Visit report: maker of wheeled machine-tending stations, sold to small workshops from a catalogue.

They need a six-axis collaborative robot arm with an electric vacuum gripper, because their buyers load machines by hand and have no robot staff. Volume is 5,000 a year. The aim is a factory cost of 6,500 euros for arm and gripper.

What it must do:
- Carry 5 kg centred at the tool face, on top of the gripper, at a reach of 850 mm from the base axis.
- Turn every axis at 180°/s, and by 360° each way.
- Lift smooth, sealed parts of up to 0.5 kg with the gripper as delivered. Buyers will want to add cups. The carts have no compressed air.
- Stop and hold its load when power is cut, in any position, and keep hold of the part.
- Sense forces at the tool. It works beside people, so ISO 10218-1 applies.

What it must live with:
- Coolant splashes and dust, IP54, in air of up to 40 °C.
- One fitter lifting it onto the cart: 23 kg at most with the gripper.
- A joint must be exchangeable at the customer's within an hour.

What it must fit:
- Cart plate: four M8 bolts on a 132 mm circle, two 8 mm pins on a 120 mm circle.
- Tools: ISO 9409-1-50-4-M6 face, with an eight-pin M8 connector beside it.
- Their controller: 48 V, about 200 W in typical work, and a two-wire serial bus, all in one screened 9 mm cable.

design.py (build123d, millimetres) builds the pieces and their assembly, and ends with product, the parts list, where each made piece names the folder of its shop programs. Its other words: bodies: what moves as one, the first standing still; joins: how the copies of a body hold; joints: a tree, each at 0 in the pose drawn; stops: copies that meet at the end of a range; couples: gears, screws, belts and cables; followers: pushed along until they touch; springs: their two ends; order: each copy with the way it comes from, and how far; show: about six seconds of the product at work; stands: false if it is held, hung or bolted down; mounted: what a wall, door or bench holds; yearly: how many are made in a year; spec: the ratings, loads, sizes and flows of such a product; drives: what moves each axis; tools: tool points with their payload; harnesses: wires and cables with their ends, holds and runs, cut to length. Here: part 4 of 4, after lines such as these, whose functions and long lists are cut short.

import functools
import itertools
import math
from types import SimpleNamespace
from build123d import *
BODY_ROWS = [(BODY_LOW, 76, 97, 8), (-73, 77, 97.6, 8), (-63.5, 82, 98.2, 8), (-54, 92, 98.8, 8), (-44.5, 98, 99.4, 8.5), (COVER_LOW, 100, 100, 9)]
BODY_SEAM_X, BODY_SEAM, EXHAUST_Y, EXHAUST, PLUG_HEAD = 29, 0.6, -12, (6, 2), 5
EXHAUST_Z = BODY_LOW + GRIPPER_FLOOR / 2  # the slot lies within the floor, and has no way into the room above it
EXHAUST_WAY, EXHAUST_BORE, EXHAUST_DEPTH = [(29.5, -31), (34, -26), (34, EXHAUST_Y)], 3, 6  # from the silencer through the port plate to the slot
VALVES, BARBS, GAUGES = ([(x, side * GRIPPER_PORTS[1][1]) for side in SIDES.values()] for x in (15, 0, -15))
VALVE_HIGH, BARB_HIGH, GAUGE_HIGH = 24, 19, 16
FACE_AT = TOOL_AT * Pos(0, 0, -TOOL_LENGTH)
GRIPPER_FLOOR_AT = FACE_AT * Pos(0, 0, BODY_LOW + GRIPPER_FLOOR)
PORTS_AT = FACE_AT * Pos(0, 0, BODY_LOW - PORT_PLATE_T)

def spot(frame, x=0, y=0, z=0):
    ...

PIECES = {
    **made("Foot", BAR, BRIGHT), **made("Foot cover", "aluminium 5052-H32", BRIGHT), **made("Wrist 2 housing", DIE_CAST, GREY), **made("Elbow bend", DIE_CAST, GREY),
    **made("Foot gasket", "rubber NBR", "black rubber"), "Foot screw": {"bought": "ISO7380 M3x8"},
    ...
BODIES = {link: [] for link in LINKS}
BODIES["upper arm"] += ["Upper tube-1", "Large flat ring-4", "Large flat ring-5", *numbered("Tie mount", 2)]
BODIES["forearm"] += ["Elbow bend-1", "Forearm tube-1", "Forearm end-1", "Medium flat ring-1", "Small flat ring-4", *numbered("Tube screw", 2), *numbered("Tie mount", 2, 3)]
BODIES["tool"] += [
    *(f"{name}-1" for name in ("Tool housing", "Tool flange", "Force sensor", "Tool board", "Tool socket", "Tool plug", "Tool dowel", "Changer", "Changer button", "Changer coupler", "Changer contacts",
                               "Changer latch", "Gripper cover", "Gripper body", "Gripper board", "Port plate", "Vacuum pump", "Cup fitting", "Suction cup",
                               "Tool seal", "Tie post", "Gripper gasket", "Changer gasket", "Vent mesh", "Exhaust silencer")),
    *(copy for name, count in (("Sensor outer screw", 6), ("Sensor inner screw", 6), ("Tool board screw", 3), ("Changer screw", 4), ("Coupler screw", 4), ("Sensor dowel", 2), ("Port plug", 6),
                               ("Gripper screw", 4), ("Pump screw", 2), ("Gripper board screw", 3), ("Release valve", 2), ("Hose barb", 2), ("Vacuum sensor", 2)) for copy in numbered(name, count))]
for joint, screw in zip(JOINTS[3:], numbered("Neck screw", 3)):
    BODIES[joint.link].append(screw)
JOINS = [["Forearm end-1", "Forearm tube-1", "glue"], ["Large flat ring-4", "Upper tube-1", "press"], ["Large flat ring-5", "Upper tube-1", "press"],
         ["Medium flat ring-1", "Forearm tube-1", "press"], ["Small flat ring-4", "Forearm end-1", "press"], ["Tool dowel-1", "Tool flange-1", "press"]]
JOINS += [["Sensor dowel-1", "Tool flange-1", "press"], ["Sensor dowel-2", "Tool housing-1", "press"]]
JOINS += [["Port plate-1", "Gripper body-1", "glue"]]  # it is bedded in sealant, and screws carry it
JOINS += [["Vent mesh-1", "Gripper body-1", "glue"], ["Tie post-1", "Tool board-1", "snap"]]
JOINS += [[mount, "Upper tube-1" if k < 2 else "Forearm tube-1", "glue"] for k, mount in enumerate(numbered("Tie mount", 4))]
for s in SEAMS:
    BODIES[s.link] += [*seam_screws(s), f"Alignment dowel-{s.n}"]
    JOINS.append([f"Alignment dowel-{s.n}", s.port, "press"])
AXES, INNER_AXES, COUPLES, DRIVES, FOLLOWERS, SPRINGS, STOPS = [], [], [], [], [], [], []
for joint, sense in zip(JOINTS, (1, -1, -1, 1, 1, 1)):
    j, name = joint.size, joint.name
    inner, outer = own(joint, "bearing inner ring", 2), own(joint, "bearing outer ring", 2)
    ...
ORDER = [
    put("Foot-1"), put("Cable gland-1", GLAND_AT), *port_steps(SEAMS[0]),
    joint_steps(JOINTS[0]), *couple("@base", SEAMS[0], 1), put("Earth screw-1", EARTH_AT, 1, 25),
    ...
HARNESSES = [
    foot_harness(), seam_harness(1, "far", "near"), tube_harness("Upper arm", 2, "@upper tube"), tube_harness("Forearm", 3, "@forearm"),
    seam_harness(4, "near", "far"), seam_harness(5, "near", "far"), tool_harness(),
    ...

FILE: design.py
product = {
    "name": "Six-axis collaborative robot arm, 5 kg, 850 mm, with vacuum gripper",
    "yearly": 5000,
    "pieces": PIECES, "bodies": BODIES, "joins": JOINS, "joints": AXES + INNER_AXES, "couples": COUPLES, "drives": DRIVES, "followers": FOLLOWERS, "springs": SPRINGS, "stops": STOPS,
    "tools": [{"on": "Tool flange-1", "at": spot(FACE_AT), "payload_kg": 5}],
    "order": ORDER, "harnesses": HARNESSES,
    "stands": False, "mounted": ["Foot-1"],  # the four M8 bolts are left out with the cart that they go into
    "show": [
        {"move": {"base": -25, "shoulder": 32, "elbow": 17, "wrist 1": -50, "wrist 2": 3}, "seconds": 1.4},
        {"move": {"shoulder": 12, "elbow": 0, "wrist 1": -13}, "seconds": 0.8},
        {"move": {"base": 95, "shoulder": 30, "elbow": -35, "wrist 1": 7, "wrist 2": 85, "wrist 3": 180}, "seconds": 1.6},
        {"move": {"wrist 3": -185}, "seconds": 2.1, "steady": True},
        {"move": {"base": 0, "shoulder": 0, "elbow": 0, "wrist 1": 0, "wrist 2": 0, "wrist 3": 0}, "seconds": 1.7}],
    "spec": {"grams": 20200,
             "volts": 48, "watts": 200, "ip": 54, "mates": [["Foot-1", "PCD 132"], ["Tool flange-1", "PCD 50"]],
             "flows": [{"of": "air", "bar": -0.8, "in": spot(PORTS_AT, z=-15), "out": spot(GRIPPER_FLOOR_AT, *BARBS[0], BARB_HIGH - 2), "bore": 2},
                       {"of": "air", "bar": 0.1, "in": spot(GRIPPER_FLOOR_AT, *EXHAUST_WAY[0], BARB_HIGH - 2), "out": spot(FACE_AT, BODY_ROWS[0][1] / 2 - 1, EXHAUST_Y, EXHAUST_Z), "bore": 1.5}]},
}
